## Background
A commercial bank wants a reception robot for its branch lobbies. It is a figure on wheels, with a portrait touch screen on its chest, a face display on a head that turns and nods, and two arms that gesture but carry nothing. It greets visitors, answers by voice and screen, leads them to a counter, and returns to its dock. The bank buys by tender for many branches, and its own technicians keep the robots running. It is a middle-priced product, about 300 a year.

## Goals
- Work for 8 hours on a charge at an average of 80 W, and recharge unattended overnight.
- Lead visitors at 1 m/s, cross door sills of 8 mm, and stop by itself for people and steps.
- Turn the head 40 degrees each way, nod through 20 degrees at any turn, and swing the arms 50 degrees forward.
- Keep the whole touch picture between 0.65 and 1.35 m above the floor, for standing and seated visitors.
- Let one technician change the battery in the branch without dismantling the upper body.

## Constraints
- The robot parks in existing niches 600 mm wide. It is at most 1.7 m tall and weighs at most 55 kg.
- Existing docks charge 25.2 V batteries at 4 A, through two contacts 78 mm apart and 130 mm above the floor, with an infrared beacon midway between them.
- Floors are polished stone, wet near the doors. Rooms are at 5 to 35 °C, and the robot is wiped down daily.
- Visitors may load an arm, the head or the screen with 100 N, and strike the emergency stop with 250 N. Nothing may break. A steady 100 N on an arm or the screen should not overturn the robot.
- Moving parts must not trap or hurt fingers, including children's.
- The emergency stop must halt the wheels and arms even if a computer has failed.

# The design

**What a push does to a tall figure on a small base**

The niche and the visitors' hands pull against each other. The screen has to be high and the base has to be small, so I start with overturning. I budget 45 kg, or 441 N, with the centre of mass about 0.45 m up, which the heavy items in the base should give. The load cases are 100 N sideways on a hand, 100 N backward on the screen, and 250 N on the stop button for strength only.

A two-wheeled balancing base would be the smallest, but it falls when the emergency stop cuts its power. I choose two driven wheels on the middle line and four castors. A rigid set of six wheels lifts a drive wheel at the first dip in the floor. Springing the castors instead would let the whole body rock. So the castors are fixed in height, and each drive wheel hangs on a sprung swing arm, its pivot 85 mm ahead of the axle, with 7 degrees or 10 mm of travel each way.

The base is 536 mm across its bumper ring and 548 mm over the contact strips. That leaves 26 mm on each side in the niche for docking error.

The castors stand only 138 mm out to the sides, because further out they would strike the bumper ring as they swivel. Outside a wheel well, 33 mm of base plate is left, too little for a castor's 60 mm plate. Each side therefore gets a milled aluminium hanger with two 40 mm rollers at 240 mm from the centre, 2 mm above the floor. Fixed castors at nose and tail, 219 mm out, hang 1 mm above it. On a level floor none of these carries load, so the drive wheels keep their grip.

**Grip, stopping and touching**

The spring presses with 43 N at 137 mm from the pivot. That gives 43 × 137 / 85 = 69 N at the wheel, and the wheel's own weight brings it to about 100 N. With friction of 0.3 on wet stone, two wheels grip with 60 N. Braking forward lightens them, as their pivots lie 40 mm up and 85 mm ahead, and leaves 60 / (1 + 0.3 × 40 / 85) = 53 N. A hub motor rated at 4 N m on an 82.5 mm radius gives 48 N, so grip sets the limit and not the motors. Speeding up at 0.5 m/s² takes 23 N.

I plan to brake at 1.05 m/s². From 1.2 m/s that takes 0.69 m plus reaction, so this speed is allowed only while the depth camera sees 1.5 m of clear floor. Otherwise the robot keeps to 0.3 m/s, from which it brakes in 43 mm plus reaction. Six drop sensors look out under the ring's edge and see a step at least 100 mm ahead of the castors, once these trail. They and the bumper strips act on the wheel driver by wire, without a computer.

The bumper ring is one closed hoop on four rubber buffers, and gives 12 mm in any direction. Near obstacles the robot goes at 0.2 m/s and carries 0.9 J. In 10 mm the buffers, 16 N/mm together, take 0.8 J and braking takes 0.5 J.

**A frame inside loose clothes**

A load-bearing shell would save parts, but it needs a screen window, vents and a service opening, and it would have to come off for every repair. I put the load in a frame: a 6 mm steel base plate, four aluminium pillars, a 4 mm steel deck, and four 20 × 40 aluminium profile posts, 928 mm long, under a shoulder plate. The worst case is 250 N on the stop button, 0.91 m above the deck, which makes 227 N m. The deck sees about 143 MPa in the strips beside its cable opening, against 235 MPa.

The chest display is a standard 21.5 inch panel on its 100 mm hole pattern, leaning back 14 degrees. Its touch glass is 34 mm taller than the picture, so a 17 mm band at each end stays dark.

**Arms that give way, a head that holds still**

A worm drive would hold a pulled arm rigid until something broke. I use a geared stepper of 3 N m that can be driven backward. An arm of about 0.4 kg needs 0.4 × 9.81 × 0.125 = 0.5 N m. A visitor who pulls an arm forward turns the motor, and the arm is homed again. A sideways pull goes straight into the structure: 100 N where a hand grips, 207 mm from the axis, is 20.7 N m, or 1.2 kN on each of two bearings 17 mm apart, which bear 2.4 kN at rest. The arm's core, a 5 mm aluminium plate, sees about 137 MPa, against 240 MPa. At the very tip both would be a fifth higher, and still hold.

The head turns on a hollow sleeve in two 30 mm bearings. A 0.6 N m gearmotor works through a 3:1 gear pair. Of the 1.8 N m that this makes I count on 1, and the upright axis leaves little more than friction to overcome. The cables pass through the sleeve's 22 mm bore, so 45 degrees each way needs no slip ring.

The nod must hold without power, so here a worm is right. A head of about 1.5 kg, with its centre at most 50 mm in front of the axis, needs 0.74 N m against 1 N m rated. Between the worm and the head a tolerance ring slips near 1.5 N m, about 9 N at the crown besides the head's own weight. A guard on the neck fills the notch under the head at every angle.

**Making 300 a year**

The body shells are over a metre tall. Injection tools of that size can't pay at this volume, so shells, base covers, bumper ring and screen housing are vacuum-formed ABS, 3 to 3.5 mm thick, with 3 degrees of draft and routed openings. Head and arm shells need screw bosses and thin, exact edges, so they are injection-moulded ABS in two-plate moulds. Ten mouldings are many for this volume, and that is the first item to cost. The neck guard, an awkward hollow shape, is sintered PA12. Plates are laser-cut, brackets are laser-cut and bent, and bearing blocks are milled with both seats in one bore. Dowels place the shoulders and neck.

Motors, bearings, castors, rollers, displays, computers, sensors and battery are bought.

**Wiring and service**

The battery holds 25.2 V × 30 Ah = 756 Wh. The dock contacts feed its charge port on the battery's side of the main switch, so the robot charges when off. The stop button's two contacts each drop one of two relays in series. These feed the drive rail for wheels and joints.

Assembly goes upward from the base plate: wheels, pillars, ring and battery, then deck and posts, then shoulders and neck, then shells and head, and the base covers last. The body's seam lies in the plane of the shoulder shafts and neck, so the rear shell lifts off backward. Each base cover has one plug on coiled cable. With the rear cover off, the 190 mm wide battery tray is lifted over the ring and passes between the rear pillars with at least 2 mm on each side.

**Check against the brief**

- Run time: met by calculation. 90 % of 756 Wh at 80 W gives 8.5 h. The 80 W itself is to be measured.
- Recharge: met by calculation, 30 Ah / 4 A = 7.5 h plus the final taper.
- Speed: met, 1.2 m/s, but only with clear floor ahead.
- Sills of 8 mm: to be tested. The nose castor must climb 7 mm of it and the side rollers 6. From rest the nose, with about 98 N on it, needs a push of 94 N, and the wet wheels give about 70. So the robot must take sills with a run: at 0.5 m/s it carries 5.6 J, and the lift takes 0.7 J.
- Stopping for people and steps: to be tested on wet stone, with the ballast in. Braking 55 kg at 1.05 m/s² takes 58 N, more than the 53 N of grip, so the wheels would slide. They need stronger springs, or braking planned at 0.9 m/s², which takes 50 N, and 0.8 m plus reaction from 1.2 m/s.
- Head turn: met, 45 degrees. Arms: met, 60 degrees forward.
- Nod: met, 30 degrees straight ahead. With the head turned, the controls stop it 5 degrees down to leave fingers room under the chin, which leaves 25 degrees of nod.
- Touch picture: met, 766 to 1,228 mm.
- Battery change: met by the layout.
- Niche: met, 548 mm, or 568 mm with the base that staying upright needs, which leaves 16 mm on each side. Height: met, 1,513 mm with the head tipped up.
- Mass: 45 kg budgeted. A tally of the pieces comes nearer 51 kg; both are within 55, to be weighed. Ballast may only make up the difference.
- Dock: met, contacts 78 mm apart and 130 mm up, with the receiver midway. Whether the dock reaches the 21 mm in over the bumper strip is to be measured on one.
- Strength at 100 and 250 N: met by calculation at the deck, arm plate and shoulder bearings; the rest is to be tested.
- Staying upright at 100 N: missed. Leaning until a drive wheel hangs free shortens the levers. Sideways the robot holds 441 N × 0.225 m, less 4 N m for the other drive wheel's spring, or 95 N m. A hand raised to 1,194 mm gives 119 N m, so it tips at about 80 N. Backward it holds 441 × 0.19 = 84 N m, and the top of the picture gives 123 N m, so it tips at about 68 N. A steady 250 N on the stop button would overturn it too.  Before release it needs ballast low in the base, up to the 55 kg or 540 N allowed, and levers above 123 / 540 = 0.228 m both ways; side rollers 10 mm and nose and tail castors 45 mm further out give about 0.235 m. A round ring over these would be too wide for the niche, so it must become an oval, 568 mm wide and 638 mm long. Its tail would then reach 66 mm past the dock contacts instead of 21, so the contacts and the rear cover must move out with it. The model has none of this yet: the longer base plate, the oval ring with its strips and a place for the ballast are still to be worked out, the niches' depth is to be checked, and the thin margin proved by pulling with 100 N.
- Fingers: not met yet. An arm swings past the edge of the screen housing at 182 − 22 − 152 = 8 mm, where a child's finger fits, and 3 N m presses with 15 N at the hand and more further up. The display's 292 mm frame keeps the housing from becoming narrow enough, so the arms must move 22 mm out, on longer shafts. That leaves a finger 25 mm beside the body and 30 mm beside the housing; then all moving gaps are to be tested.
- Emergency stop: met by the wiring for the wheels, to be proved on the first robot. For the arms missed: they lose power but have no brake, so a raised arm may sink. Each shoulder must get about 1 N m of friction before release, twice the arm's 0.5 N m, so that an arm already sinking stops too; the 3 N m motor can still lift it. Each shoulder block has 8 mm free between the motor plate and the flag collar, where a sprung friction ring could sit. Its spring, its hold against turning and its wear are to be worked out and tried; the model doesn't have it.
- Rooms of 5 to 35 °C: to be tested.
- Wiping: to be tested. The shaft openings have narrow gaps and no seals, so the robot takes a damp cloth and not a hose.
- Price: not costed.

design.py (build123d, millimetres) builds the pieces and their assembly, and ends with product, the parts list, where each made piece names the folder of its shop programs. Part 1 of 5:

FILE: design.py
"""Bank lobby reception robot: two driven wheels, two swinging arms, a head that turns and nods.

x runs to the robot's left, y to its back, z up. Millimetres and degrees.
"""
import functools
import math
from bisect import bisect
from collections import namedtuple
from itertools import accumulate

from build123d import *


SIDES = (1, -1)  # left, right
DRAFT = 3  # of formed and moulded shells
FORM_PAST = 14  # a forming tool runs on this far beyond the trim line
SHEET = 2  # bent brackets, unless they name their own
CHAMFER, LEAD_IN = 0.5, 0.3  # on shafts, in bores
DOWEL, DOWEL_IN = (4, 10), 6  # ISO 2338, and how deep it is pressed in
DOWEL_SLIP, DOWEL_SLOT = 4.03, (6, 4.05)  # a plate goes on a pair of dowels with one round hole, and one slot that points at it
DOWEL_FREE = 4.1  # or with two round holes, whose play takes up the scatter of their distance
LARGE_WASHER, THICK_WASHER = (18, 6.4, 1.6), (17, 6.4, 3)  # ISO 7093 and DIN 7349, M6
PAD_T, FOAM_T, SQUEEZED = 3, 5, 0.7  # two thicknesses of foam, and the share of them that is left when fitted
PITCH = {3: 0.5, 4: 0.7, 5: 0.8, 6: 1, 8: 1.25}
CLEAR = {3: 3.4, 4: 4.5, 5: 5.5, 6: 6.6}

# ---------------------------------------------------------------- skin
SPINE_Y = 50  # the body's seam, the neck and the shoulders lie in this plane
HEM_Z, BODY_WALL, SEAM_GAP, FLANK = 215, 3.5, 0.6, 25  # FLANK: the flat band on each side of the seam
# z, half width, y of the front, y of the back, fullness in front, fullness behind
BODY = [(197, 235, -233, 220, 2.6, 2.1), (215, 226, -220, 212, 2.6, 2.1), (250, 212, -199, 200, 2.7, 2.1), (300, 196, -177, 186, 2.9, 2.2),
        (360, 182, -162, 173, 3.1, 2.3), (450, 167, -148, 160, 3.4, 2.4), (540, 157, -140, 152, 3.6, 2.5), (615, 152, -136, 149, 3.6, 2.5),
        (705, 148, -135, 147, 3.6, 2.5), (780, 146, -129, 146, 3.6, 2.5), (860, 146, -114, 145, 3.6, 2.5), (1000, 148, -79, 145, 3.6, 2.6),
        (1120, 152, -49, 144, 3.6, 2.8), (1205, 157, -28, 141, 3.6, 3), (1235, 156, -20, 136, 3.5, 3), (1255, 143, -10, 124, 3.2, 2.8),
        (1264, 115, 3, 106, 2.8, 2.5), (1267, 70, 19, 84, 2.3, 2.3), (1268, 24, 34, 66, 2, 2)]
PANEL_TOP, PANEL_HALF, PANEL_R, PANEL_FLARE, PANEL_SLOPE = 474, 104, 36, 7, 24  # the sunk panel in the skirt
PANEL_FOOT, PANEL_TILT = 300, 2.2  # it leans in from its foot, where it runs out
EYE_Z, EYE_D, LENS_D = 380, 24, 18
GRILLE_Z, GRILLE_D, GRILLE_T, GRILLE_HOLE, GRILLE_PITCH = 659, 92, 0.8, 2.5, 5
LIGHT_X, LIGHT_Y, LIGHT_TURN = 156, -4, 3.8  # the strips face a little forward, as the flanks do
LIGHT_Z, LIGHT_W, LIGHT_R, LIGHT_PROUD = (395, 900), 20, 5, 3
LIGHT_BODY, LIGHT_T, LIGHT_END, LIGHT_PLAY = 12, 8, 8, 1.5  # the part that goes through the wall
LIGHT_CLIPS, LIGHT_CLIP, LIGHT_GROOVE = 4, (9, 40, 16), (4.3, 20)
SONAR_D, SONAR_PAIR, FLANGE_T = 14, 22, 1.2
SONAR_BARREL, EYE_BARREL, SONAR_NUT, EYE_NUT = (12, 11), (16, 18), 15, 19  # thread and length behind the flange; nuts across flats
COLUMN_SONAR = (130, 534)  # x and z of each pair's middle
BASE_SONAR_Z, BASE_SONAR_ANGLES = 120, (-135, -90, -45)
REAR_SONAR_ANGLES = (60, 120)
GLUE = 0.2  # play of a round seat in a shell
VENTS, VENT_L, VENT_W, VENT_PITCH = 7, 80, 6, 12
SERVICE_WINDOW = (100, 46, 8)  # width, height, corner
STOP_HOLE, SHOULDER_HOLE, SCREEN_WINDOW = 44, 22, (202, 156, 6)

COVER_WALL = 3
RING_R, RING_Z, RING_EDGE = 268, (26, 94), 12  # the lower black tier
RING_TRAVEL, RING_MOUTH, RING_BOLT_R, RING_BOLT_ANGLE = 12, 190, 216, 35  # RING_TRAVEL: how far it gives, in any direction
RING_SEAT_D, RING_SEAT_SLOPE, RING_SEAT_EDGE = 38, 20, 4  # raised over each buffer, inside the cover
# 4 N/mm each in shear, and sheared by less than half at the end of the ring's travel
BUFFER, BUFFER_PLATE, BUFFER_STUD, BUFFER_NUT, BUFFER_BOSS = (20, 30), 2, 18, 6, 9
BUMPER_Z, BUMPER_H, BUMPER_T, BUMPER_ARC, BUMPER_LEADS = 32, 18, 6, 176, (-79, 101)
COVER_R, SHELF_Z, COVER_EDGE = 252, 190, 12  # the upper black tier; the lidar looks out over its shelf
PLATEAU_R, PLATEAU_Y, PLATEAU_SLOPE, PLATEAU_CORNER, PLATEAU_EDGE = 232, -72, 22, 30, 6
COVER_GAP, COVER_MOUTH_L = 2, 110  # above the ring, which slides under it
COVER_CLEAT, COVER_CLEAT_Z, COVER_SCREW = (13, 50, 20), 150, 3  # COVER_SCREW: degrees behind the cover's seam
COVER_PAD, COVER_PADS = (40, 30), (280, 125, 0, 37.5)
CONTACT_Z, CONTACT_ANGLES, CONTACT_D, CONTACT_H = 130, (81, 99), 24, 4
CONTACT_STUD, CONTACT_NECK, CONTACT_NUT, LOCK_WASHER = 20, (12, 3.25), (10, 6, 5.2), (11.8, 6.8, 1.6)  # the neck is as long as the curved wall is deep
LUG, LUG_BARREL, LUG_SLEEVE, LUG_NECK = (11.6, 6.4, 0.75), (3.3, 1.8, 4.8), (4.3, 3.36, 10), 11  # outside, bore, length
COVER_SOCKET, COVER_PLUG, PLUG_IN, SOCKET_FOOT, COVER_SOCKET_Y = (28, 10, 22), (25, 7, 20), 8, 1.5, (-212, 185)

SCREEN_Y, SCREEN_Z, SCREEN_TILT = -118, 997, 14  # the middle of the glass
BEZEL, GLASS_T = (297, 546, 6), 3
PICTURE, TOUCH_GLASS = (268, 476), (268, 510)  # a standard 21.5 inch 16:9 panel, which leaves 17 mm of its glass unlit at each end
HOUSING, HOUSING_DEEP, HOUSING_EDGE, SCREEN_CABLE_D = (304, 553, 10), 34, 8, 40
CHEST_FRAME, VESA = (292, 520, 12), 100  # VESA 100: four M4

HEAD_Y, HEAD_Z, HEAD_WALL, HEAD_N = 8, 1392, 2.5, 4.5  # the middle of the head's seam
HEAD_W, HEAD_H, FACE_DEEP, FACE_RIM, FACE_DRAFT = 143, 112, 48, 3.5, 2.5  # half width, half height
# Distance behind the seam, half width, half height, fullness, and how far the section is lifted: the nape slopes up, so that it
# stays a finger's thickness off the body at the top of the nod
HEAD_BACK = ((0, HEAD_W, HEAD_H, HEAD_N, 0), (20, 140, 110.5, 4.4, 0.5), (42, 133, 106.5, 4.2, 2.5), (62, 124, 100, 3.9, 4), (80, 110, 90, 3.5, 2),
             (91, 88, 72, 3, 0), (96, 50, 40, 2.5, 0), (97, 22, 18, 2.2, 0))
FACE_PICTURE, FACE_FRAME, FACE_GRID = (198, 140), (212, 156, 8), (200, 104)
CAMERA_UP, CAMERA_D = 90, 6
NECK_NOTCH = (68, 70)  # width, and how far below the head's middle it ends
COLLAR_D, COLLAR_TOP, NECK_HOLE = 62, 1273, 65

SHOULDER_Z, ARM_X, ARM_LEAN, ARM_WALL = 1180, 182, 27, 2.4
SHOULDER_RANGE, NOD_RANGE = (-20, 60), (-10, 20)  # back and forward; down and up
# along the arm from the shoulder, forward, half depth, half thickness, fullness
ARM = [(0, 0, 36, 21, 2.4), (60, 0, 37, 22, 2.4), (115, 3, 39, 22, 2.4), (165, 14, 42, 22, 2.4), (205, 25, 37, 21, 2.4)]
ARM_TOP, ARM_TIP = (-37, 0), (249, 36)
ELBOW, ELBOW_GAP = 115, 3
ARM_SCREWS = {"upper": [(45, 0), (92, 1)], "fore": [(142, 8), (205, 25)]}

# ---------------------------------------------------------------- chassis
PLATE_Z, PLATE_T, PLATE_R = 70, 6, 250
FLOOR_Z = PLATE_Z + PLATE_T
WHEEL_D, WHEEL_W, WHEEL_X = 165, 45, 190
AXLE_D, AXLE_FLATS, AXLE_OUT = 15, 12, 42
SWING_X, SWING_T, SWING_L, SWING_EYE, SWING = 140, 20, 85, 12, 7  # SWING: degrees each way, 10 mm at the wheel
# The pivot lies low, so that driving and braking change a wheel's load by less than half their force.
PIVOT_Z, PIVOT_D, PIVOT_EAR, PIVOT_W, PIVOT_FOOT, PIVOT_PLAY = 40, 10, 10, 26, 10, 1.2
SPRING_AT, TAIL_L, TAIL_UNDER, PEDESTAL, CAP_SCREWS, CAP_T = 137, 150, 2, 22, 14, 8
# 1.4 N/mm, 43 N as fitted: each wheel bears 100 N, and the castors keep three fifths of the weight.
SPRING_OD, SPRING_WIRE, SPRING_COILS, SPRING_FREE, SPRING_FITTED = 19, 1.8, 15, 91, 60
CUP_D, CUP_BORE, CUP_HOLE, CUP_FLANGE, CUP_ROOF = 25, 20, 15, (32, 3), 3
CASTOR_AT, CASTOR_GRID, CASTOR_D, CASTOR_TRAIL = (276, 300), 48, 50, 23  # track and wheelbase: as far out as they can swivel clear of the ring's travel
CASTOR_PLATE, CASTOR_T, CASTOR_PIN = 60, 2, 6
# A fixed castor at the nose and one at the tail hang 1 mm above the floor, and catch the robot when it is pushed or brakes hard.
TIP_Y = 219
TIP_D = 50  # wheel diameter
TIP_W = 18  # tread width
TIP_H = 69  # height from the floor to the plate's top
TIP_L = 60  # plate length, along the way it rolls
TIP_B = 60  # plate width
TIP_T = 2  # thickness of plate and legs
TIP_HX = 43  # hole spacing along the length
TIP_HY = 43  # hole spacing across, to the slots' middles
TIP_HOLE = 6.4  # width of the bolt holes
TIP_SLOT = 7  # how far a bolt can shift in its slot, 0 for a round hole
TIP_TURN = 45  # the slots' angle from the plate's length
TIP_HUB = 22  # room between the legs, the hub's length
TIP_AXLE = 6  # axle diameter
TIP_RIM = 37  # inside diameter of the tread ring
TIP_ROUND = 0.22  # rounding of the tread's edges, as a share of its width
# Outside each drive wheel two side tip wheels hang just above the floor, as far out as the ring's travel allows, and catch a push from the side
SIDE_TIP_X, SIDE_TIP_APART, SIDE_TIP_GAP = 240, 70, 2  # the drop sensor looks out between them
ROLLER_D, ROLLER_W, ROLLER_EDGE, ROLLER_STUD, ROLLER_COLLAR, ROLLER_KEY = 40, 12, 2, (8, 12), (12, 2), 4  # a stud roller: M8 x 12, hexagon socket
B608 = (8, 22, 7)  # its bearing: bore, outside, width
HANGER_T, HANGER_WINDOW, HANGER_LEG, HANGER_EAR, HANGER_R = 12, 92, 10, (20, 10), 6.5  # HANGER_EAR: length, thickness
HANGER_BEAM, HANGER_PITCH = (10, 14), 136  # below and above the studs; between its screws
# Six drop sensors look out under the ring's edge, and meet the floor at least 100 mm of travel ahead of any wheel that bears.
DROP_ANGLES, DROP_LEADS, DROP_R, DROP_TILT = (-63, 0, 63), (-72, -9, 72), 232, 45  # the left three, and their grommets
DROP_W, DROP_FOOT, DROP_LEG, DROP_SEAT, DROP_EARS, DROP_BODY, GROMMET_D = 46, 16, 22, 13, 37, (29.5, 13, 13.5), 12
BATTERY, BATTERY_Y, TRAY_W, TRAY_LIP, STRAP_W, STRAP_GRID = (150, 180, 80), 45, 190, 25, 60, (176, 36)
BATTERY_Z, BATTERY_PLUG_Y, BATTERY_PLUGS = FLOOR_Z + SHEET, 55, {"load": (-11, 16), "charge": (-32, 10), "data": (12, 10)}  # x, width
SENSOR_HUB, SENSOR_HUB_Y, HUB_SOCKETS, HUB_PITCH, SOCKET_ROW, SOCKET_DEEP = (120, 56, 25), -82, 8, 12, 12, 6
HATCH_PLAY = 3  # the lidar comes out downward through the base plate
LIDAR_Y, LIDAR_Z, LIDAR_W, LIDAR_GRID, LIDAR_FOOT = -160, 160, 56, 43, (44, 60)
PILLAR_FLATS, PILLAR_NECK, PILLAR_SPIGOT, PILLAR_AT = 22, 16, (10, 3), (220, 150, 0, 35)
DECK_Z, DECK_T, DECK_IN, DECK_MOUTH = 214, 4, 9, (87, 73, 11.5, 32)
DECK_TOP, TRIM_T = DECK_Z + DECK_T, 1.5
PLATEAU_Z = DECK_Z - 4  # room for the formed wall to run thick
DRIVER, DRIVER_AT = (150, 97, 31), (0, -100)
NAVIGATOR, NAVIGATOR_AT = (110, 70, 35), (158, 45)
POWER_BOARD, POWER_AT, BOARD_T, BOARD_IN, CLINCH = (160, 90), (-147, 22), 1.6, 5, (4.2, 12)  # CLINCH: a pressed-in standoff
POWER_PLUGS = {"battery": (34, -34), "drive": (-66, -22), "socket": (52, -32), "dock": (65, -32), "pack": (71, -6), "navigator": (16, 38), "computer": (56, 39),
               "joints": (-73, 12), "stop": (-26, 39), "signals": (-52, 39)}
SERVICE_Y, SERVICE_Z, SERVICE_W, SERVICE_FOOT = 168, 285, 120, 32
FITTINGS = {"fuse": (2, 15), "socket": (31, 16)}  # x, thread
SWITCH_X, SWITCH_CUT, SWITCH_RIM, SWITCH_BODY = -30, (30.4, 22.4), (32, 25, 2.2), (29.9, 21.9, 17)  # a snap-in rocker switch, upright in its standard cut-out 30.2 x 22.2, which is 0.2 larger in so thick a panel
SWITCH_TAB, SWITCH_POLES, SWITCH_WAYS, SWITCH_TILT = (0.8, 6.3, 9), (-5.5, 5.5), (0, 10), 8  # each pole has a tab in and a tab out

# ---------------------------------------------------------------- column
POST, POST_X, POST_Y, POST_CELL = (40, 20), 75, (-2, 65), 20  # 20 x 40 profile, slot 6
SLOT_W, SLOT_LIP, SLOT_ROOM, SLOT_DEEP = 6.2, 1.8, 11, 6
BACK_Y = POST_Y[1] + POST[1] / 2
BAR_T, BAR_H, BAR_X = 3, 24, POST_X + POST_CELL / 2
CLEAT_Z, CLEAT_W, CLEAT_FRONT, CLEAT_IN, CLEAT_SCREW, BOND = (330, 740, 1080), 26, 22, 19, 11, 0.1
TRAY_Z, TRAY_HALF = (460, 860), 95
SPRING_PIN_D, SPRING_PIN_L, SPRING_PIN_WALL, SPRING_PIN_CHAMFER, SPRING_PIN_SLOT = 4, 24, 0.8, 0.75, 0.48  # ISO 8752; these set the heights of bars, tray and screen bracket
COMPUTER, COMPUTER_Z, CLINCH_M4, CLINCH_NUT = (140, 100, 30), 540, (7.1, 6), 5.4
INSERT = (5, 8)  # brass, M4
JOINT_BOARD, JOINT_BOARD_Z = (130, 80), 695
JOINT_PLUGS = {"left shoulder": (-45, 33), "nod motor": (-29, 33), "nod encoder": (-13, 33), "fan": (2, 33), "turn reader": (16, 33), "turn motor": (30, 33), "right shoulder": (45, 33),
               "left home": (-59, 16), "left light": (-59, 0), "right home": (59, 16), "right light": (59, 0), "supply": (40, -32), "computer": (-30, -32)}
FAN, FAN_T, FAN_GRID, FAN_BORE, FAN_Z = 80, 25, 71.5, 76.4, 805
BRACKET_T, BRACKET_H, BRACKET_LEG, BRACKET_SCREWS_Z = 3, 140, 120, (930, 1010)
STOP_Y, STOP_Z, STOP_W, STOP_FOOT = 134, 1125, 80, 46
SPEAKER_RING_D, SPEAKER_RING_L, SPEAKER_LIP, SPEAKER_BORE, SPEAKER_GRID = 86, 14, 1.5, 60, 53

# ---------------------------------------------------------------- shoulders
TOP_T, TOP_HALF = 4, 144
BLOCK, BLOCK_X, BLOCK_SCREWS, CHAMBER = (60, 56, 44), 100, 42, (34, 22)  # high, wide, long; chamber: diameter, depth
TOP_Z = SHOULDER_Z - BLOCK[0] / 2 - TOP_T
MOTOR_PLATE_T, MOTOR_PLATE_GRID = 4, (50, 44)
STEPPER, STEPPER_GRID, STEPPER_PILOT, GEARHEAD_L, STEPPER_L, STEPPER_OUT = 42, 31, 22, 37, 40, 20  # NEMA 17 face
F6001, F688, B6806 = (12, 28, 8, 30.5, 1.5), (8, 16, 5, 18, 1.1), (30, 42, 7)  # bore, outside, width, flange, its thickness
MOTOR_FLAT, TURN_FLAT = 3, 2.5  # from the axis to the flat of an 8 mm and a 6 mm motor shaft
FLAG_D, FLAG_L, FLAG_SCREW, KEY_SLOT = 26, 11, 12.5, 4.2  # FLAG_SCREW: from the block's inner face
BLOCK_DOWELS, SHAFT_GROOVE = (8, 36), (11.5, 1.1)  # from the same face; for DIN 471 12
SPINE_T, SPINE_R, ARM_FLANGE, ARM_DOWEL_R, ARM_WASHER, STUB_L = 5, 22, (30, 5), 10.5, (16, 8.4, 1.6), 17

# ---------------------------------------------------------------- neck and head
NECK_Z = SHOULDER_Z + BLOCK[0] / 2 + TOP_T  # the neck housing's foot
NECK_H, NECK_HALF, NECK_LIP, NECK_GRID, NECK_DOWEL_X = 27, 32, 2, (50, 48), 26.5
MODULE, GEAR_TEETH, PINION_TEETH, GEAR_W, BACKLASH = 1, 60, 20, 6, 0.08
GEAR_APART = MODULE * (GEAR_TEETH + PINION_TEETH) / 2
GEAR_Z, GEAR_HUB, PINION_HUB = NECK_Z + NECK_H + 1, (44, 10), (16, 6)
TURN, OVERRUN, STOP_PIN_R, STOP_PIN = 45, 3, 25, (4, 10)
TURN_MOTOR_Z, TURN_MOTOR_D, TURN_PCD, TURN_PILOT = NECK_Z + NECK_H - 4, 28, 22, 16
SLEEVE_D, SLEEVE_BORE, SLEEVE_FLAT, CODE_RING = 36, 22, 14, (34, 8)
CODE_Z = NECK_Z - TOP_T - CODE_RING[1]  # both tracks lie below the neck plate, opposite the reader
NECK_GROOVE, NECK_CLIP, CLIP_LUG, CLIP_GAP = (28.6, 1.6), (3.5, 1.5), (5, 4, 2), 4.2  # DIN 471 30: the ring's width and thickness; a lug's height, width and hole
CLIP_Z = CODE_Z - TOP_T - NECK_GROOVE[1]  # under a second spacer, so that the circlip turns below the reader
SLEEVE_Z = CLIP_Z - 2.4
SHOULDER_OF_SLEEVE = GEAR_Z + GEAR_W + GEAR_HUB[1]
YOKE_Z, YOKE_T, YOKE_BACK, EAR_X, EAR_W, YOKE_END = 1308, 14, 22, (21, 30), 28, 53
YOKE_END_BACK = 12  # its arm for the worm drive tapers, clear of the nape
NOD_Y, NOD_Z, NOD_LEAN, NOD_PLATE_T = 20, 1345, 14, 3
WORM_BOX, WORM_END, WORM_GRID, WORM_CAN = (58, 40, 33), 18, (42, 28), (31.5, 52)
SLIP_RING = (13.5, 12, 8)  # a tolerance ring as fitted: bore, shaft, width
CARRIER_W, CARRIER_H, CARRIER_SCREWS, CARRIER_ROOM = 40, 20, 26, 26
GUARD_WALL, GUARD_R, GUARD_ANGLES, GUARD_AT = 2.5, (61.5, 78), (-38, 11, 26, 89), (24, -8)  # front and rear arc about the nod's axis, from straight down
HEAD_PLATE_W, HEAD_PLATE_T, HEAD_BOSSES, HEAD_POST_L = 248, 4, (232, 70), 50
FACE_Y = HEAD_Y - FACE_DEEP
HEAD_PLATE_Y = FACE_Y + GLASS_T + HEAD_WALL + FACE_FRAME[2]  # its front face
HEAD_PLATE_BACK = HEAD_PLATE_Y + HEAD_PLATE_T
MIC_Y, MIC_Z, MIC_TILT = 38, 1499, 6.5  # the inside of the crown, at the array's rim
MIC_D, MIC_R, MIC_T, MIC_PORT, MIC_DUCT = 52, 20, 11, 4, 6


# ================================================================ helpers
def sin(a):
    return math.sin(math.radians(a))


def cos(a):
    return math.cos(math.radians(a))


def tan(a):
    return math.tan(math.radians(a))


def grid(dx, dy, x=0, y=0):
    """The four corners of a rectangle of holes."""
    return [(x + i * dx / 2, y + j * dy / 2) for j in (-1, 1) for i in (-1, 1)]


def polar(r, angles, x=0, y=0):
    return [(x + r * cos(a), y + r * sin(a)) for a in angles]


def both(points):
    """Points on the left and their twins on the right."""
    return [(s * p[0], *p[1:]) for p in points for s in SIDES]


def even(rows, count):
    """Rows at even steps, on curves that pass through the given ones and never overshoot them."""
    steps = [math.hypot(b[0] - a[0], max(abs(b[1] - a[1]), abs(b[2] - a[2]))) for a, b in zip(rows, rows[1:])]
    rates = [[(v - u) / h for u, v in zip(a, b)] for a, b, h in zip(rows, rows[1:], steps)]
    slopes = [rates[0], *([2 * p * q / (p + q) if p * q > 0 else 0 for p, q in zip(a, b)] for a, b in zip(rates, rates[1:])), rates[-1]]
    out = []
    for i in range(count):
        s, k = i * sum(steps) / (count - 1), 0
        while k < len(steps) - 1 and s > steps[k]:
            s, k = s - steps[k], k + 1
        t, h = s / steps[k], steps[k]
        out.append([(1 + 2 * t) * (1 - t) ** 2 * a + t * (1 - t) ** 2 * h * p + t * t * (3 - 2 * t) * b + t * t * (t - 1) * h * q
                    for a, b, p, q in zip(rows[k], rows[k + 1], slopes[k], slopes[k + 1])])
    return out


def quarter(a, b, n, count, lean=0, foot=0):
    """Evenly spaced points from (a, 0) to (0, b) on an oval of fullness n (2 an ellipse, 6 nearly square).
    Its side leans in by the angle lean, and begins with a straight foot below y = 0."""
    fine = [(a + foot * tan(lean), -foot)] if foot else []
    for k in range(201):
        c, s = abs(cos(k * 0.45)), sin(k * 0.45)
        r = (c**n + s**n) ** (-1 / n)
        fine.append(((a - b * r * s * tan(lean)) * r * c, b * r * s))
    run = [0, *accumulate(map(math.dist, fine, fine[1:]))]
    spots = [(bisect(run, s := run[-1] * k / count) - 1, s) for k in range(1, count)]
    return [fine[0], *(tuple(p + (q - p) * (s - run[i]) / (run[i + 1] - run[i]) for p, q in zip(fine[i], fine[i + 1])) for i, s in spots), (0, b)]


def arch(a, b, n, count, past, flank=0):
    """Half an oval with draft, a wide and b high above its parting, flat up to flank and carried on to past below the parting."""
    q = quarter(a - flank * tan(DRAFT), b - flank, n, count, DRAFT, flank + past)
    return [(x, y + flank) for x, y in q + [(-x, y) for x, y in q[-2::-1]]]


def oval(a, b, n, z):
    q = quarter(a, b, n, 11)
    half = q[:-1] + [(-x, y) for x, y in q[:0:-1]]
    return [Vector(x, y, z) for x, y in half + [(-x, -y) for x, y in half]]


def ring_of(points):
    return Wire([Edge.make_spline(points, periodic=True, parameters=list(range(len(points) + 1)))])


def sunk(sections, depth, closed=False):
    """The sections of a loft, moved square to its surface by depth."""
    def way(line, k, ring):
        if ring or 0 < k < len(line) - 1:
            return line[(k + 1) % len(line)] - line[k - 1]
        return line[1] * 4 - line[0] * 3 - line[2] if k == 0 else line[k] * 3 - line[k - 1] * 4 + line[k - 2]

    columns = list(zip(*sections))
    return [[p - way(row, j, closed).cross(way(columns[j], i, False)).normalized() * depth for j, p in enumerate(row)] for i, row in enumerate(sections)]


def level(section, z):
    return [Vector(p.X, p.Y, z) for p in section]


def half_loft(sections):
    return Solid.make_loft([Wire([Edge.make_spline(s, parameters=list(range(len(s)))), Edge.make_line(s[-1], s[0])]) for s in sections])


@functools.cache
def body_half(side, inset=0):
    """The body's skin before (side -1) or behind (1) its seam at y = 0, less inset all round. It runs on past the seam and the hem."""
    rows = [(z, a, back - SPINE_Y, nb) if side > 0 else (z, a, SPINE_Y - front, nf) for z, a, front, back, nf, nb in BODY]
    sections = [[Vector(side * x, side * y, z) for x, y in arch(a, b, n, 14, FORM_PAST, min(FLANK, 0.3 * b))] for z, a, b, n in even(rows, 80)]
    if inset:
        sections = sunk(sections, inset)
        sections[0], sections[-1] = level(sections[0], BODY[0][0] - inset), level(sections[-1], BODY[-1][0] - inset)
    return half_loft(sections)


@functools.cache
def head_back(inset=0):
    """The back of the head, rising along z from its seam, less inset all round."""
    sections = [[p - Vector(0, lift, 0) for p in oval(a, b, n, z)] for z, a, b, n, lift in even(HEAD_BACK, 30)]
    if inset:
        sections = sunk(sections, inset, True)
        sections[0], sections[-1] = level(sections[0], -1), level(sections[-1], HEAD_BACK[-1][0] - inset)
    return Solid.make_loft([ring_of(s) for s in sections])


def head_front(inset, z0, z1):
    """A slice of the head's front, which tapers along z from its seam, less inset at its sides."""
    return Solid.make_loft([ring_of(oval(HEAD_W - inset - z * tan(FACE_DRAFT), HEAD_H - inset - z * tan(FACE_DRAFT), HEAD_N, z)) for z in (z0, z1)])


@functools.cache
def arm_half(inset=0):
    """Half an arm along x, above its parting at z = 0 and a little below it, less inset all round."""
    def dome(row, tip, out):
        x, y, a, b, n = row
        reach = [(math.sqrt(1 - f * f), f) for f in (0.16, 0.3, 0.5, 0.7, 0.85, 0.95)]
        return [(x + (tip[0] - out * inset - x) * t, (a - inset) * f, (b - inset) * f, y + (tip[1] - y) * t, n) for t, f in reach]

    rows = dome(ARM[0], ARM_TOP, -1) + [(x, a - inset, b - inset, y, n) for x, y, a, b, n in ARM] + dome(ARM[-1], ARM_TIP, 1)[::-1]
    return half_loft([[Vector(x, y + u, v) for u, v in arch(a, b, n, 7, 1)] for x, a, b, y, n in even(rows, 40)])


def skin_point(solid, start, way):
    """Where a line from outside first meets a skin, and the skin's outward normal there."""
    point, normal = min(solid.find_intersection_points(Axis(start, way)), key=lambda hit: (hit[0] - Vector(start)).dot(Vector(way)))
    return point, normal if normal.dot(Vector(way)) < 0 else -normal


UP, DOWN, LEFT, RIGHT, FRONT, BACK = (0, 0, 1), (0, 0, -1), (1, 0, 0), (-1, 0, 0), (0, -1, 0), (0, 1, 0)
FOOT = (Align.CENTER, Align.CENTER, Align.MIN)
HUNG = (Align.CENTER, Align.CENTER, Align.MAX)

# A machined hole: its mouth, the way in, the drill's diameter and depth, then thread, reamer and countersink, if any.
Bore = namedtuple("Bore", "at along d depth tap tap_depth ream sink", defaults=(0, 0, 0, 0))


def on(points, z):
    return [(x, y, z) for x, y in points]


def drilled(points, along, d, depth, sink=0):
    return [Bore(tuple(p), tuple(along), d, depth, sink=sink) for p in points]


def tapped(points, along, m, depth):
    """A blind hole is drilled three pitches deeper than its thread."""
    return [Bore(tuple(p), tuple(along), round(m - PITCH[m], 2), depth + 3 * PITCH[m], m, depth) for p in points]


def reamed(points, along, d, depth):
    return [Bore(tuple(p), tuple(along), round(d - (0.5 if d > 20 else 0.2 if d > 5 else 0.1), 1), depth, ream=d, sink=d + 2 * LEAD_IN) for p in points]


def drill(holes):
    """Cuts holes into the part being built."""
    tools = []
    for h in holes:
        r, wide, cone = h.d / 2, (h.tap or h.ream or h.d) / 2, h.d / 2 / tan(59)
        step = -h.tap_depth if h.tap else 1 - h.depth if h.ream else -h.depth
        mouth = [(h.sink / 2 + 1, 1), (wide, wide - h.sink / 2)] if h.sink else [(wide, 0.2)]
        outline = [(0, mouth[0][1]), *mouth, (wide, step), *([(r, step), (r, -h.depth)] if wide > r else []), (0, -h.depth - cone)]
        tools.append(Plane(h.at, z_dir=-Vector(h.along)) * Solid.revolve(Face(Wire.make_polygon([(x, 0, z) for x, z in outline])), 360, Axis.Z))
    add(tools, mode=Mode.SUBTRACT)


def mouths(builder, d):
    """The edges of a bore, lowest first."""
    return builder.edges().filter_by(GeomType.CIRCLE).filter_by(lambda e: abs(e.radius - d / 2) < 1e-6).sort_by(Axis.Z)


def circles(points, d, mode=Mode.SUBTRACT):
    """Round holes in the sketch being drawn."""
    with Locations(*points):
        Circle(d / 2, mode=mode)


def stepped(z, steps, edge=CHAMFER):
    """The outline (r, z) of a turned piece from (diameter, length) steps, its outer corners chamfered."""
    points, grooves = [], [k for k in range(1, len(steps) - 1) if steps[k][0] < min(steps[k - 1][0], steps[k + 1][0])]
    for k, (d, length) in enumerate(steps):
        before, after = (d if i in grooves else steps[i][0] if 0 <= i < len(steps) else 0 for i in (k - 1, k + 1))
        c0, c1 = (min(edge, (d - other) / 4, length / 3) if d - other > 1 else 0 for other in (before, after))
        points += [(d / 2 - c0, z), (d / 2, z + c0)] if c0 else [(d / 2, z)]
        z += length
        points += [(d / 2, z - c1), (d / 2 - c1, z)] if c1 else [(d / 2, z)]
    return points


def half_section(outline, bore=0):
    """The face that is revolved to a turned piece; a bore has a lead-in at each end."""
    z0, z1, r, c = outline[0][1], outline[-1][1], bore / 2, LEAD_IN
    with BuildSketch(Plane.XZ) as section:
        Polygon(*outline, *([(r + c, z1), (r, z1 - c), (r, z0 + c), (r + c, z0)] if bore else [(0, z1), (0, z0)]), align=None)
    return section.sketch


def folded(plane, line, sheet=SHEET):
    """The section of a bracket from its middle line; bends have an inside radius of one thickness."""
    points = [Vector(p) for p in line]
    across = [Vector(0, 0, 1).cross((b - a).normalized()) * sheet / 2 for a, b in zip(points, points[1:])]
    shifts = [across[0], *((a + b) / (1 + cos(a.get_angle(b))) for a, b in zip(across, across[1:])), across[-1]]
    with BuildSketch(plane) as section:
        Polygon(*(p + s for p, s in zip(points, shifts)), *[p - s for p, s in zip(points, shifts)][::-1], align=None)
        for k in range(1, len(points) - 1):
            inward = shifts[k] if across[k - 1].cross(across[k]).Z > 0 else -shifts[k]
            fillet(section.vertices().sort_by_distance(points[k] + inward)[0], sheet)
            fillet(section.vertices().sort_by_distance(points[k] - inward)[0], 2 * sheet)
    return section.sketch


def spur(teeth):
    """An involute wheel of 20 degrees with a tooth on +x."""
    pitch = MODULE * teeth / 2
    base, tip, root = pitch * cos(20), pitch + MODULE, pitch - 1.25 * MODULE

    def half(r):
        angle = math.acos(min(base / r, 1))
        return math.degrees((math.pi * MODULE / 2 - BACKLASH) / 2 / pitch + tan(20) - math.radians(20) - math.tan(angle) + angle)

    low = max(base, root)
    with BuildSketch() as wheel:
        with BuildLine():
            for k in range(teeth):
                mid = 360 * k / teeth
                at = lambda r, s, turn=0: polar(r, [mid + turn + s * half(r)])[0]
                for s in SIDES:
                    ThreePointArc(at(low, s), at((low + tip) / 2, s), at(tip, s))
                    if low > root:
                        Line(at(root, s), at(low, s))
                ThreePointArc(at(tip, -1), at(tip, 0), at(tip, 1))
                ThreePointArc(at(root, 1), at(root, 0, 180 / teeth), at(root, -1, 360 / teeth))
        make_face()
    return wheel.sketch


def facing(point, normal, x=None):
    """A place whose z axis is the normal."""
    return Plane(point, x_dir=x, z_dir=normal).location


def spots(place, points):
    return [tuple((place * Pos(*p)).position) for p in points]


def seat_on(skin, point, normal, across, inside=False):
    """Where a flat flange comes to lie on a curved skin, or a nut on the inside of one."""
    rim = spots(facing(point, normal), on(polar(across / 2, range(0, 360, 45)), 15))
    rises = [(skin_point(skin, p, -normal)[0] - point).dot(normal) for p in rim]
    return facing(point + normal * min(rises), -normal) if inside else facing(point + normal * max(0, *rises), normal)


# ================================================================ base covers
RING_BOLTS, RING_SEAT_Z = both(polar(RING_BOLT_R, (-RING_BOLT_ANGLE, RING_BOLT_ANGLE))), FLOOR_Z + BUFFER[1] + COVER_WALL
RING_HOLES = (drilled(on(RING_BOLTS, RING_SEAT_Z), DOWN, CLEAR[6], 2 * COVER_WALL)
              + [h for a in BUMPER_LEADS for h in drilled(on(polar(RING_R, [a]), BUMPER_Z + BUMPER_H / 2), (-cos(a), -sin(a), 0), 5, 2 * COVER_WALL)])


def ring_form(inset=0):
    """The lower tier as a solid drum, which runs on below its rim, with a raised seat for each buffer."""
    low, flank = RING_Z[0] - FORM_PAST, inset / cos(RING_SEAT_SLOPE) - inset * tan(RING_SEAT_SLOPE)
    with BuildPart() as drum:
        with BuildSketch(Plane.XY.offset(low)):
            Circle(RING_R + FORM_PAST * tan(DRAFT) - inset)
        extrude(amount=RING_Z[1] - inset - low, taper=DRAFT)
        fillet(drum.edges().group_by(Axis.Z)[-1], RING_EDGE - inset)
        with BuildSketch(Plane.XY.offset(RING_Z[1] - inset)):
            circles(RING_BOLTS, RING_SEAT_D - 2 * flank, Mode.ADD)
        extrude(amount=RING_SEAT_Z - RING_Z[1], taper=RING_SEAT_SLOPE)
        fillet(drum.edges().group_by(Axis.Z)[-1], RING_SEAT_EDGE - inset)
    return drum.part


def ring_mouth():
    """It stays the ring's travel clear of both tyres, however they are sprung."""
    room, sprung = RING_TRAVEL + 1, (WHEEL_D / 2 - PIVOT_Z) * sin(SWING)
    with BuildSketch() as mouth:
        Circle(RING_MOUTH)
        RectangleRounded(2 * (WHEEL_X + room) + WHEEL_W, WHEEL_D + 2 * round(sprung + room), room + 10)
        fillet(mouth.vertices().sort_by_distance((0, 0, 0))[:4], 10)
    return mouth.sketch


def make_bumper_ring():
    """One closed hoop that floats on four rubber buffers. At the end of its travel it meets the base plate's edge."""
    with BuildPart() as ring:
        add(ring_form())
        split(bisect_by=Plane.XY.offset(RING_Z[0]))
        add(ring_form(COVER_WALL), mode=Mode.SUBTRACT)
        extrude(ring_mouth(), amount=RING_SEAT_Z, dir=UP, mode=Mode.SUBTRACT)
        drill(RING_HOLES)
    return ring.part


def cover_form(inset=0):
    """The upper tier as a solid: a drum with a shelf in front, and behind it a plateau that rises to the skirt."""
    low, shelf = RING_Z[1] - FORM_PAST, SHELF_Z - inset
    flank = inset / cos(PLATEAU_SLOPE) - inset * tan(PLATEAU_SLOPE)
    with BuildPart() as drum:
        with BuildSketch(Plane.XY.offset(low)):
            Circle(COVER_R + FORM_PAST * tan(DRAFT) - inset)
        extrude(amount=shelf - low, taper=DRAFT)
        fillet(drum.edges().group_by(Axis.Z)[-1], COVER_EDGE - inset)
        with BuildSketch(Plane.XY.offset(shelf)) as plan:
            with Locations(Rot(0, 0, -90)):
                Circle(PLATEAU_R - flank)
            with Locations((0, PLATEAU_Y + flank)):
                Rectangle(3 * PLATEAU_R, PLATEAU_R, align=(Align.CENTER, Align.MAX), mode=Mode.SUBTRACT)
            fillet(plan.vertices().group_by(Axis.Y)[0], PLATEAU_CORNER - flank)
        extrude(amount=PLATEAU_Z - SHELF_Z, taper=PLATEAU_SLOPE)
        fillet(drum.edges().group_by(Axis.Z)[-1], PLATEAU_EDGE - inset)
    return drum.part


def on_cover(angle, z, aside=0):
    """A point of the upper tier's wall, and its outward normal."""
    r = COVER_R - (z - RING_Z[1]) * tan(DRAFT)
    angle += math.degrees(aside / r)
    return Vector(r * cos(angle), r * sin(angle), z), Vector(cos(angle) * cos(DRAFT), sin(angle) * cos(DRAFT), sin(DRAFT))


def through(spots, d, wall):
    """Holes square through a shell."""
    return [h for point, normal in spots for h in drilled([point + normal], -normal, d, wall + 3)]


BASE_SONARS, REAR_SONARS = ([on_cover(a, BASE_SONAR_Z, s * SONAR_PAIR / 2) for a in angles for s in SIDES] for angles in (BASE_SONAR_ANGLES, REAR_SONAR_ANGLES))
CONTACTS, DOCK_EYE = [on_cover(a, CONTACT_Z) for a in CONTACT_ANGLES], on_cover(90, CONTACT_Z)
PILLARS = grid(*PILLAR_AT)
# The cover is parted under the body's seam, so that each half draws off with the column in place
COVER_CLEAT_R = COVER_R - (COVER_CLEAT_Z - RING_Z[1]) * tan(DRAFT) - COVER_WALL - BOND
COVER_CLEATS = [Rot(0, 0, s * math.degrees(math.asin(SPINE_Y / COVER_CLEAT_R))) * Pos(s * COVER_CLEAT_R, 0, COVER_CLEAT_Z) * Rot(0, 90 - s * (90 + DRAFT), 0) for s in SIDES]
COVER_SEAT = facing((*polar(COVER_CLEAT_R, [COVER_SCREW], -COVER_CLEAT_R)[0], 0), (cos(COVER_SCREW), sin(COVER_SCREW), 0))
COVER_SCREWS = [cleat * COVER_SEAT * Pos(0, 0, BOND + COVER_WALL) for cleat in COVER_CLEATS]
COVER_HOLES = through(BASE_SONARS, SONAR_BARREL[0] + GLUE, COVER_WALL)
REAR_COVER_HOLES = (through([*REAR_SONARS, DOCK_EYE], SONAR_BARREL[0] + GLUE, COVER_WALL) + through(CONTACTS, CONTACT_NECK[0] + GLUE, COVER_WALL)
                    + through([(seat.position, seat.z_axis.direction) for seat in COVER_SCREWS], CLEAR[4] + 0.5, COVER_WALL))


def cover_openings(side):
    """For the front (-1) or rear (1) half: the mouth, notches for the pillars' necks, and in front the lidar's slot."""
    notch, reach = PILLAR_NECK + 0.6, PILLAR_AT[3] + side * COVER_MOUTH_L / 2
    with BuildSketch() as mouth:
        with Locations((0, (SPINE_Y - side * notch + reach) / 2)):
            RectangleRounded(PILLAR_AT[0] + notch, abs(reach - SPINE_Y) + notch, notch / 2)
    with BuildSketch() as notches:
        for x in (PILLAR_AT[0] / 2, -PILLAR_AT[0] / 2):
            SlotCenterPoint((x, reach), (x, PILLAR_AT[3] + side * PILLAR_AT[1] / 2), notch)
    with BuildSketch() as slot:
        SlotCenterPoint((0, (LIDAR_Y + reach) / 2), (0, LIDAR_Y), LIDAR_W + 4)
    return {"mouth": mouth.sketch, "notches for the pillars": notches.sketch, **({"slot for the lidar": slot.sketch} if side < 0 else {})}


def cover_half(side, holes):
    """It lies on the pillars' shoulders, under foam pads, and carries none of the column's load."""
    with BuildPart() as cover:
        add(cover_form())
        split(bisect_by=Plane.XY.offset(RING_Z[1] + COVER_GAP))
        split(bisect_by=Plane((0, SPINE_Y + side * SEAM_GAP / 2, 0), z_dir=(0, side, 0)))
        add(cover_form(COVER_WALL), mode=Mode.SUBTRACT)
        for opening in cover_openings(side).values():
            extrude(opening, amount=2 * DECK_Z, dir=UP, mode=Mode.SUBTRACT)
        drill(holes)
    return cover.part


def make_base_cover():
    return cover_half(-1, COVER_HOLES)


def make_rear_cover():
    return cover_half(1, REAR_COVER_HOLES)


COVER_CLEAT_HOLES = drilled([COVER_SEAT.position], -COVER_SEAT.z_axis.direction, INSERT[0], INSERT[1] + 2)


def make_cover_cleat():
    """Bonded to the front half across the seam; the rear half is screwed to its insert."""
    deep, length, height = COVER_CLEAT
    with BuildPart() as cleat:
        with BuildSketch():
            Rectangle(deep, length, align=(Align.MAX, Align.CENTER))
            with Locations(Pos(-COVER_CLEAT_R, 0) * Rot(0, 0, 180)):
                Circle(COVER_CLEAT_R, mode=Mode.INTERSECT)
        extrude(amount=height / 2, both=True)
        drill(COVER_CLEAT_HOLES)
    return cleat.part


def make_cover_pad():
    with BuildPart() as pad:
        with BuildSketch():
            RectangleRounded(*COVER_PAD, 4)
        extrude(amount=FOAM_T)
    return pad.part


# ================================================================ body shells; y = 0 is their seam
PANEL_FLOOR = Pos(0, BODY[3][2] - SPINE_Y, PANEL_FOOT) * Rot(-PANEL_TILT, 0, 0) * Pos(0, SPINE_Y - BODY[3][2], -PANEL_FOOT)


@functools.cache
def panel_edge():
    """Points round the panel on the skin, each with the skin's normal and the way out of the panel."""
    low, flare = PANEL_FOOT - 60, (PANEL_TOP - PANEL_FOOT + 60) * tan(PANEL_FLARE)
    with BuildSketch() as outline:
        Polygon((0, low), (PANEL_HALF + flare, low), (PANEL_HALF, PANEL_TOP), (0, PANEL_TOP), align=None)
        fillet(outline.vertices().sort_by(Axis.X)[2:], PANEL_R)
    line = Wire(outline.edges().sort_by(Axis.X)[1:])
    left = [on_front(p.X, p.Y) for k in range(32) for p in [line @ ((k + 0.5) / 32)]]
    ring = left + [tuple(Vector(-v.X, v.Y, v.Z) for v in spot) for spot in left[::-1]]
    across = [n.cross(ring[(k + 1) % len(ring)][0] - ring[k - 1][0]).normalized() for k, (_, n) in enumerate(ring)]
    return [(p, n, way if way.dot(Vector(p.X, 0, p.Z - EYE_Z)) > 0 else -way) for (p, n), way in zip(ring, across)]


@functools.cache
def front_form(inset=0):
    """The front half with its sunk panel, whose bevelled edge fades toward the hem."""
    lip, foot = ([p - n * inset + out * inset * tan(PANEL_SLOPE / 2) + (out * cos(PANEL_SLOPE) + n * sin(PANEL_SLOPE)) * run for p, n, out in panel_edge()] for run in (6, -25))
    with BuildPart() as panel:
        add(Solid.make_loft([ring_of(s) for s in ([Vector(p.X, -300, p.Z) for p in lip], lip, foot, [Vector(p.X, -120, p.Z) for p in foot])], ruled=True))
        add(PANEL_FLOOR * body_half(-1, inset), mode=Mode.SUBTRACT)
    with BuildPart() as form:
        add(body_half(-1, inset))
        add(panel.part, mode=Mode.SUBTRACT)
    return form.part


def on_front(x, z):
    return skin_point(body_half(-1), (x, -500, z), BACK)


@functools.cache
def column_sonars():
    spots = []
    for s in SIDES:
        middle, normal = on_front(s * COLUMN_SONAR[0], COLUMN_SONAR[1])
        aside = normal.cross(Vector(UP)).normalized() * SONAR_PAIR / 2
        spots += [skin_point(body_half(-1), middle + aside * k + normal * 20, -normal) for k in SIDES]
    return spots


def flank_x(z, y, inset=0):
    return skin_point(body_half(1 if y > 0 else -1, inset), (500, y, z), RIGHT)[0].X


def cleat_place(z):
    """Where the left cleat lies on the inside of the flank: x on the seam, and the wall's slope."""
    xs = [min(flank_x(z + dz, y, BODY_WALL) + abs(y) * tan(DRAFT) for y in (-CLEAT_FRONT, -5, 5, FLANK)) for dz in (-BAR_H / 2, 0, BAR_H / 2)]
    return min(xs[1], (xs[0] + xs[2]) / 2) - BOND, math.degrees(math.atan2(xs[2] - xs[0], BAR_H))


@functools.cache
def cleats():
    return [Pos(s * x, 0, z) * Rot(0, s * slope + 90 - 90 * s, 0) for z in CLEAT_Z for x, slope in [cleat_place(z)] for s in SIDES]


def eye():
    return skin_point(PANEL_FLOOR * body_half(-1), (0, -500, EYE_Z), BACK)


CLEAT_SEAT = facing((-CLEAT_SCREW * tan(DRAFT), CLEAT_SCREW, 0), (cos(DRAFT), sin(DRAFT), 0))


@functools.cache
def shell_screws():
    """The seats of the screws that hold the rear shell to the cleats."""
    lines = [(seat.position, seat.z_axis.direction) for c in cleats() for seat in [c * CLEAT_SEAT * Pos(0, 0, 20)]]
    return [(skin_point(body_half(1), start, -out)[0], out) for start, out in lines]


def front_holes():
    return through(column_sonars(), SONAR_BARREL[0] + GLUE, BODY_WALL) + through([eye()], EYE_BARREL[0] + GLUE, BODY_WALL)


def rear_holes():
    return through(shell_screws(), CLEAR[4] + 0.5, BODY_WALL)


SCREEN = Pos(0, SCREEN_Y, SCREEN_Z) * Rot(90 - SCREEN_TILT, 0, 0)  # the chest screen's glass, z toward the visitor
BRACKET = SCREEN * Pos(0, 0, -HOUSING_DEEP - 0.06)  # the formed wall runs a little thick

def front_openings():
    """Seen from the front: x, z."""
    with BuildSketch() as openings:
        circles([(0, GRILLE_Z)], SPEAKER_RING_D + 2 * GLUE, Mode.ADD)
        with Locations((0, BRACKET.position.Z - 2)):
            RectangleRounded(*SCREEN_WINDOW)
    return openings.sketch


def rear_openings():
    with BuildSketch() as openings:
        circles([(0, STOP_Z)], STOP_HOLE, Mode.ADD)
        with Locations((0, SERVICE_Z)):
            RectangleRounded(*SERVICE_WINDOW)
        with Locations((0, FAN_Z)), GridLocations(0, VENT_PITCH, 1, VENTS):
            SlotOverall(VENT_L, VENT_W + 0.5)
    return openings.sketch


def flank_plane(s, y, z):
    """Just inside the left or right flank."""
    return Plane((s * TOP_HALF, y, z), x_dir=(0, s, 0), z_dir=(s, 0, 0))


def light_slot(s):
    with BuildSketch(flank_plane(s, LIGHT_Y - SPINE_Y, sum(LIGHT_Z) / 2)) as slot:
        RectangleRounded(LIGHT_BODY + 2 * LIGHT_PLAY, LIGHT_Z[1] - LIGHT_Z[0] - LIGHT_END, LIGHT_R)
    return slot.sketch


LIGHTS = [Pos(s * LIGHT_X, LIGHT_Y - SPINE_Y) * Rot(0, 0, 90 - s * (90 + LIGHT_TURN)) for s in SIDES]  # x looks outward


def light_x(z, y=0, inset=0):
    """The flank, in a light strip's own axes."""
    start, way = LIGHTS[0] * Pos(100, y, z), -LIGHTS[0].x_axis.direction
    return 100 - (skin_point(body_half(-1, inset), start.position, way)[0] - start.position).length


def light_clip_place(k):
    z = LIGHT_Z[0] + (k + 0.5) * (LIGHT_Z[1] - LIGHT_Z[0]) / LIGHT_CLIPS
    low, high = (min(light_x(z + s * LIGHT_CLIP[2] / 2, y * LIGHT_CLIP[1] / 2, BODY_WALL) for y in SIDES) for s in (-1, 1))
    return Pos((low + high) / 2 - BOND / 2, 0, z) * Rot(0, math.degrees(math.atan2(high - low, LIGHT_CLIP[2])), 0)


def make_light_clip():
    """Bonded across the slot on the inside: it backs the strip, and ties the slot's edges together."""
    with BuildPart() as clip:
        with BuildSketch():
            Rectangle(*LIGHT_CLIP[:2], align=(Align.MAX, Align.CENTER))
            RectangleRounded(2 * LIGHT_GROOVE[0], LIGHT_GROOVE[1], 3.2, mode=Mode.SUBTRACT)
        extrude(amount=LIGHT_CLIP[2] / 2, both=True)
    return clip.part


def shoulder_notch(s):
    with BuildSketch(flank_plane(s, 0, SHOULDER_Z)) as notch:
        Circle(SHOULDER_HOLE / 2)
    return notch.sketch


def body_shell(side, form, openings, holes):
    with BuildPart() as shell:
        add(form(0))
        with Locations((0, side * (200 + SEAM_GAP / 2), HEM_Z)):
            Box(600, 400, 1200, align=FOOT, mode=Mode.INTERSECT)
        add(form(BODY_WALL), mode=Mode.SUBTRACT)
        extrude(Plane.XZ * openings, amount=400, both=True, mode=Mode.SUBTRACT)
        for s in SIDES:
            for opening in (shoulder_notch, light_slot) if side < 0 else (shoulder_notch,):
                extrude(opening(s), amount=60, both=True, mode=Mode.SUBTRACT)
        with Locations((0, 0, COLLAR_TOP)):
            Cylinder(NECK_HOLE / 2, 50, mode=Mode.SUBTRACT)
        drill(holes)
    return shell.part


def make_front_shell():
    return body_shell(-1, front_form, front_openings(), front_holes())


def make_rear_shell():
    return body_shell(1, lambda inset: body_half(1, inset), rear_openings(), rear_holes())


CLEAT_INSERTS = [facing((-CLEAT_IN, FLANK, 0), BACK), CLEAT_SEAT]
CLEAT_HOLES = [h for seat in CLEAT_INSERTS for h in drilled([seat.position], -seat.z_axis.direction, INSERT[0], INSERT[1] + 2)]


def make_shell_cleat():
    """Bonded to the front shell across the seam; the frame and the rear shell are screwed to its inserts."""
    with BuildPart() as cleat:
        with BuildSketch():
            Polygon((0, 0), (-FLANK * tan(DRAFT), FLANK), (-CLEAT_W, FLANK), (-CLEAT_W, -2), (-8, -CLEAT_FRONT), (-CLEAT_FRONT * tan(DRAFT), -CLEAT_FRONT), align=None)
        extrude(amount=BAR_H / 2, both=True)
        drill(CLEAT_HOLES)
    return cleat.part


def make_grille():
    reach = GRILLE_D / 2 - 4
    with BuildPart() as grille:
        with BuildSketch():
            Circle(GRILLE_D / 2)
            circles([p.position for p in HexLocations(GRILLE_PITCH / 2, 21, 19).local_locations if p.position.length < reach], GRILLE_HOLE)
        extrude(amount=-GRILLE_T)
    return grille.part


SPEAKER_RING = stepped(0, [(SPEAKER_RING_D, SPEAKER_RING_L - SPEAKER_LIP), (GRILLE_D, SPEAKER_LIP)], 0.3)  # its lip lies on the shell
SPEAKER_RING_HOLES = drilled(on(grid(SPEAKER_GRID, SPEAKER_GRID), 0), UP, 2.3, 10)


def make_speaker_ring():
    with BuildPart() as ring:
        revolve(half_section(SPEAKER_RING, SPEAKER_BORE), Axis.Z)
        drill(SPEAKER_RING_HOLES)
    return ring.part


# ================================================================ chest screen
def housing_form(inset=0):
    """The screen's tray as a solid, its rim on z = 0 and its back toward +z."""
    grow = FORM_PAST * tan(DRAFT) - inset
    with BuildPart() as tray:
        with BuildSketch(Plane.XY.offset(-FORM_PAST)):
            RectangleRounded(HOUSING[0] + 2 * grow, HOUSING[1] + 2 * grow, HOUSING[2] + grow)
        extrude(amount=FORM_PAST + HOUSING_DEEP - inset, taper=DRAFT)
        fillet(tray.edges().group_by(Axis.Z)[-1], HOUSING_EDGE - inset)
    return tray.part


HOUSING_HOLES = drilled(on(grid(VESA, VESA), HOUSING_DEEP), DOWN, 5, 2 * COVER_WALL)


def make_screen_housing():
    with BuildPart() as housing:
        add(housing_form())
        split(bisect_by=Plane.XY)
        add(housing_form(COVER_WALL), mode=Mode.SUBTRACT)
        Cylinder(SCREEN_CABLE_D / 2, 4 * HOUSING_DEEP, mode=Mode.SUBTRACT)
        drill(HOUSING_HOLES)
    return housing.part


def make_screen_bezel():
    with BuildPart() as bezel:
        with BuildSketch():
            RectangleRounded(*BEZEL)
            RectangleRounded(TOUCH_GLASS[0] + 0.6, TOUCH_GLASS[1] + 0.6, 1, mode=Mode.SUBTRACT)
        extrude(amount=-GLASS_T)
    return bezel.part


# ================================================================ head shells; z runs from their seam
def boss(points, z0, z1, d, taper=1):
    """Round pillars that are d across at z0 and widen toward z1."""
    with BuildPart() as pillars:
        with Locations(*on(points, z0)):
            Cone(d / 2, d / 2 + (z1 - z0) * tan(taper), z1 - z0, align=FOOT)
    return pillars.part


def window_cut(width, height, z0, z1):
    with BuildPart() as cut:
        with BuildSketch(Plane.XY.offset(z0)):
            RectangleRounded(width, height, 1)
        extrude(amount=z1 - z0)
    return cut.part


LEDGE = FACE_DEEP - GLASS_T - HEAD_WALL
WINDOW_W, WINDOW_H = (v - FACE_DEEP * tan(FACE_DRAFT) - FACE_RIM - 0.3 for v in (HEAD_W, HEAD_H))

# A moulded shell: its outer body and its room, what stands in the room, and what the core and the cavity cut away.
Moulding = namedtuple("Moulding", "body room inside by_core by_cavity")


def moulded(m):
    with BuildPart() as shell:
        add(m.body)
        add(m.room.cut(*m.inside), mode=Mode.SUBTRACT)
        for tool in m.by_core + m.by_cavity:
            add(tool, mode=Mode.SUBTRACT)
    return shell.part


def face_moulding():
    seat, bosses = HEAD_Y - HEAD_PLATE_Y, grid(*HEAD_BOSSES)
    with BuildPart() as body:
        add(head_front(0, 0, FACE_DEEP))
        fillet(body.edges().group_by(Axis.Z)[-1], 1.2)
    recess = Solid.make_loft([ring_of(oval(WINDOW_W + g, WINDOW_H + g, HEAD_N, z)) for g, z in ((0.2, FACE_DEEP - GLASS_T), (0.35, FACE_DEEP + 1))])
    return Moulding(body.part, head_front(HEAD_WALL, -1, LEDGE), [boss(bosses, seat, LEDGE + 1, 6.5)],
                    [boss(bosses, seat - 1, LEDGE + 1, 2.4, -0.5)],
                    [recess, window_cut(FACE_PICTURE[0] + 2, FACE_PICTURE[1] + 2, LEDGE, FACE_DEEP), boss([(0, CAMERA_UP)], LEDGE, FACE_DEEP, CAMERA_D + GLUE)])


def make_head_front():
    return moulded(face_moulding())
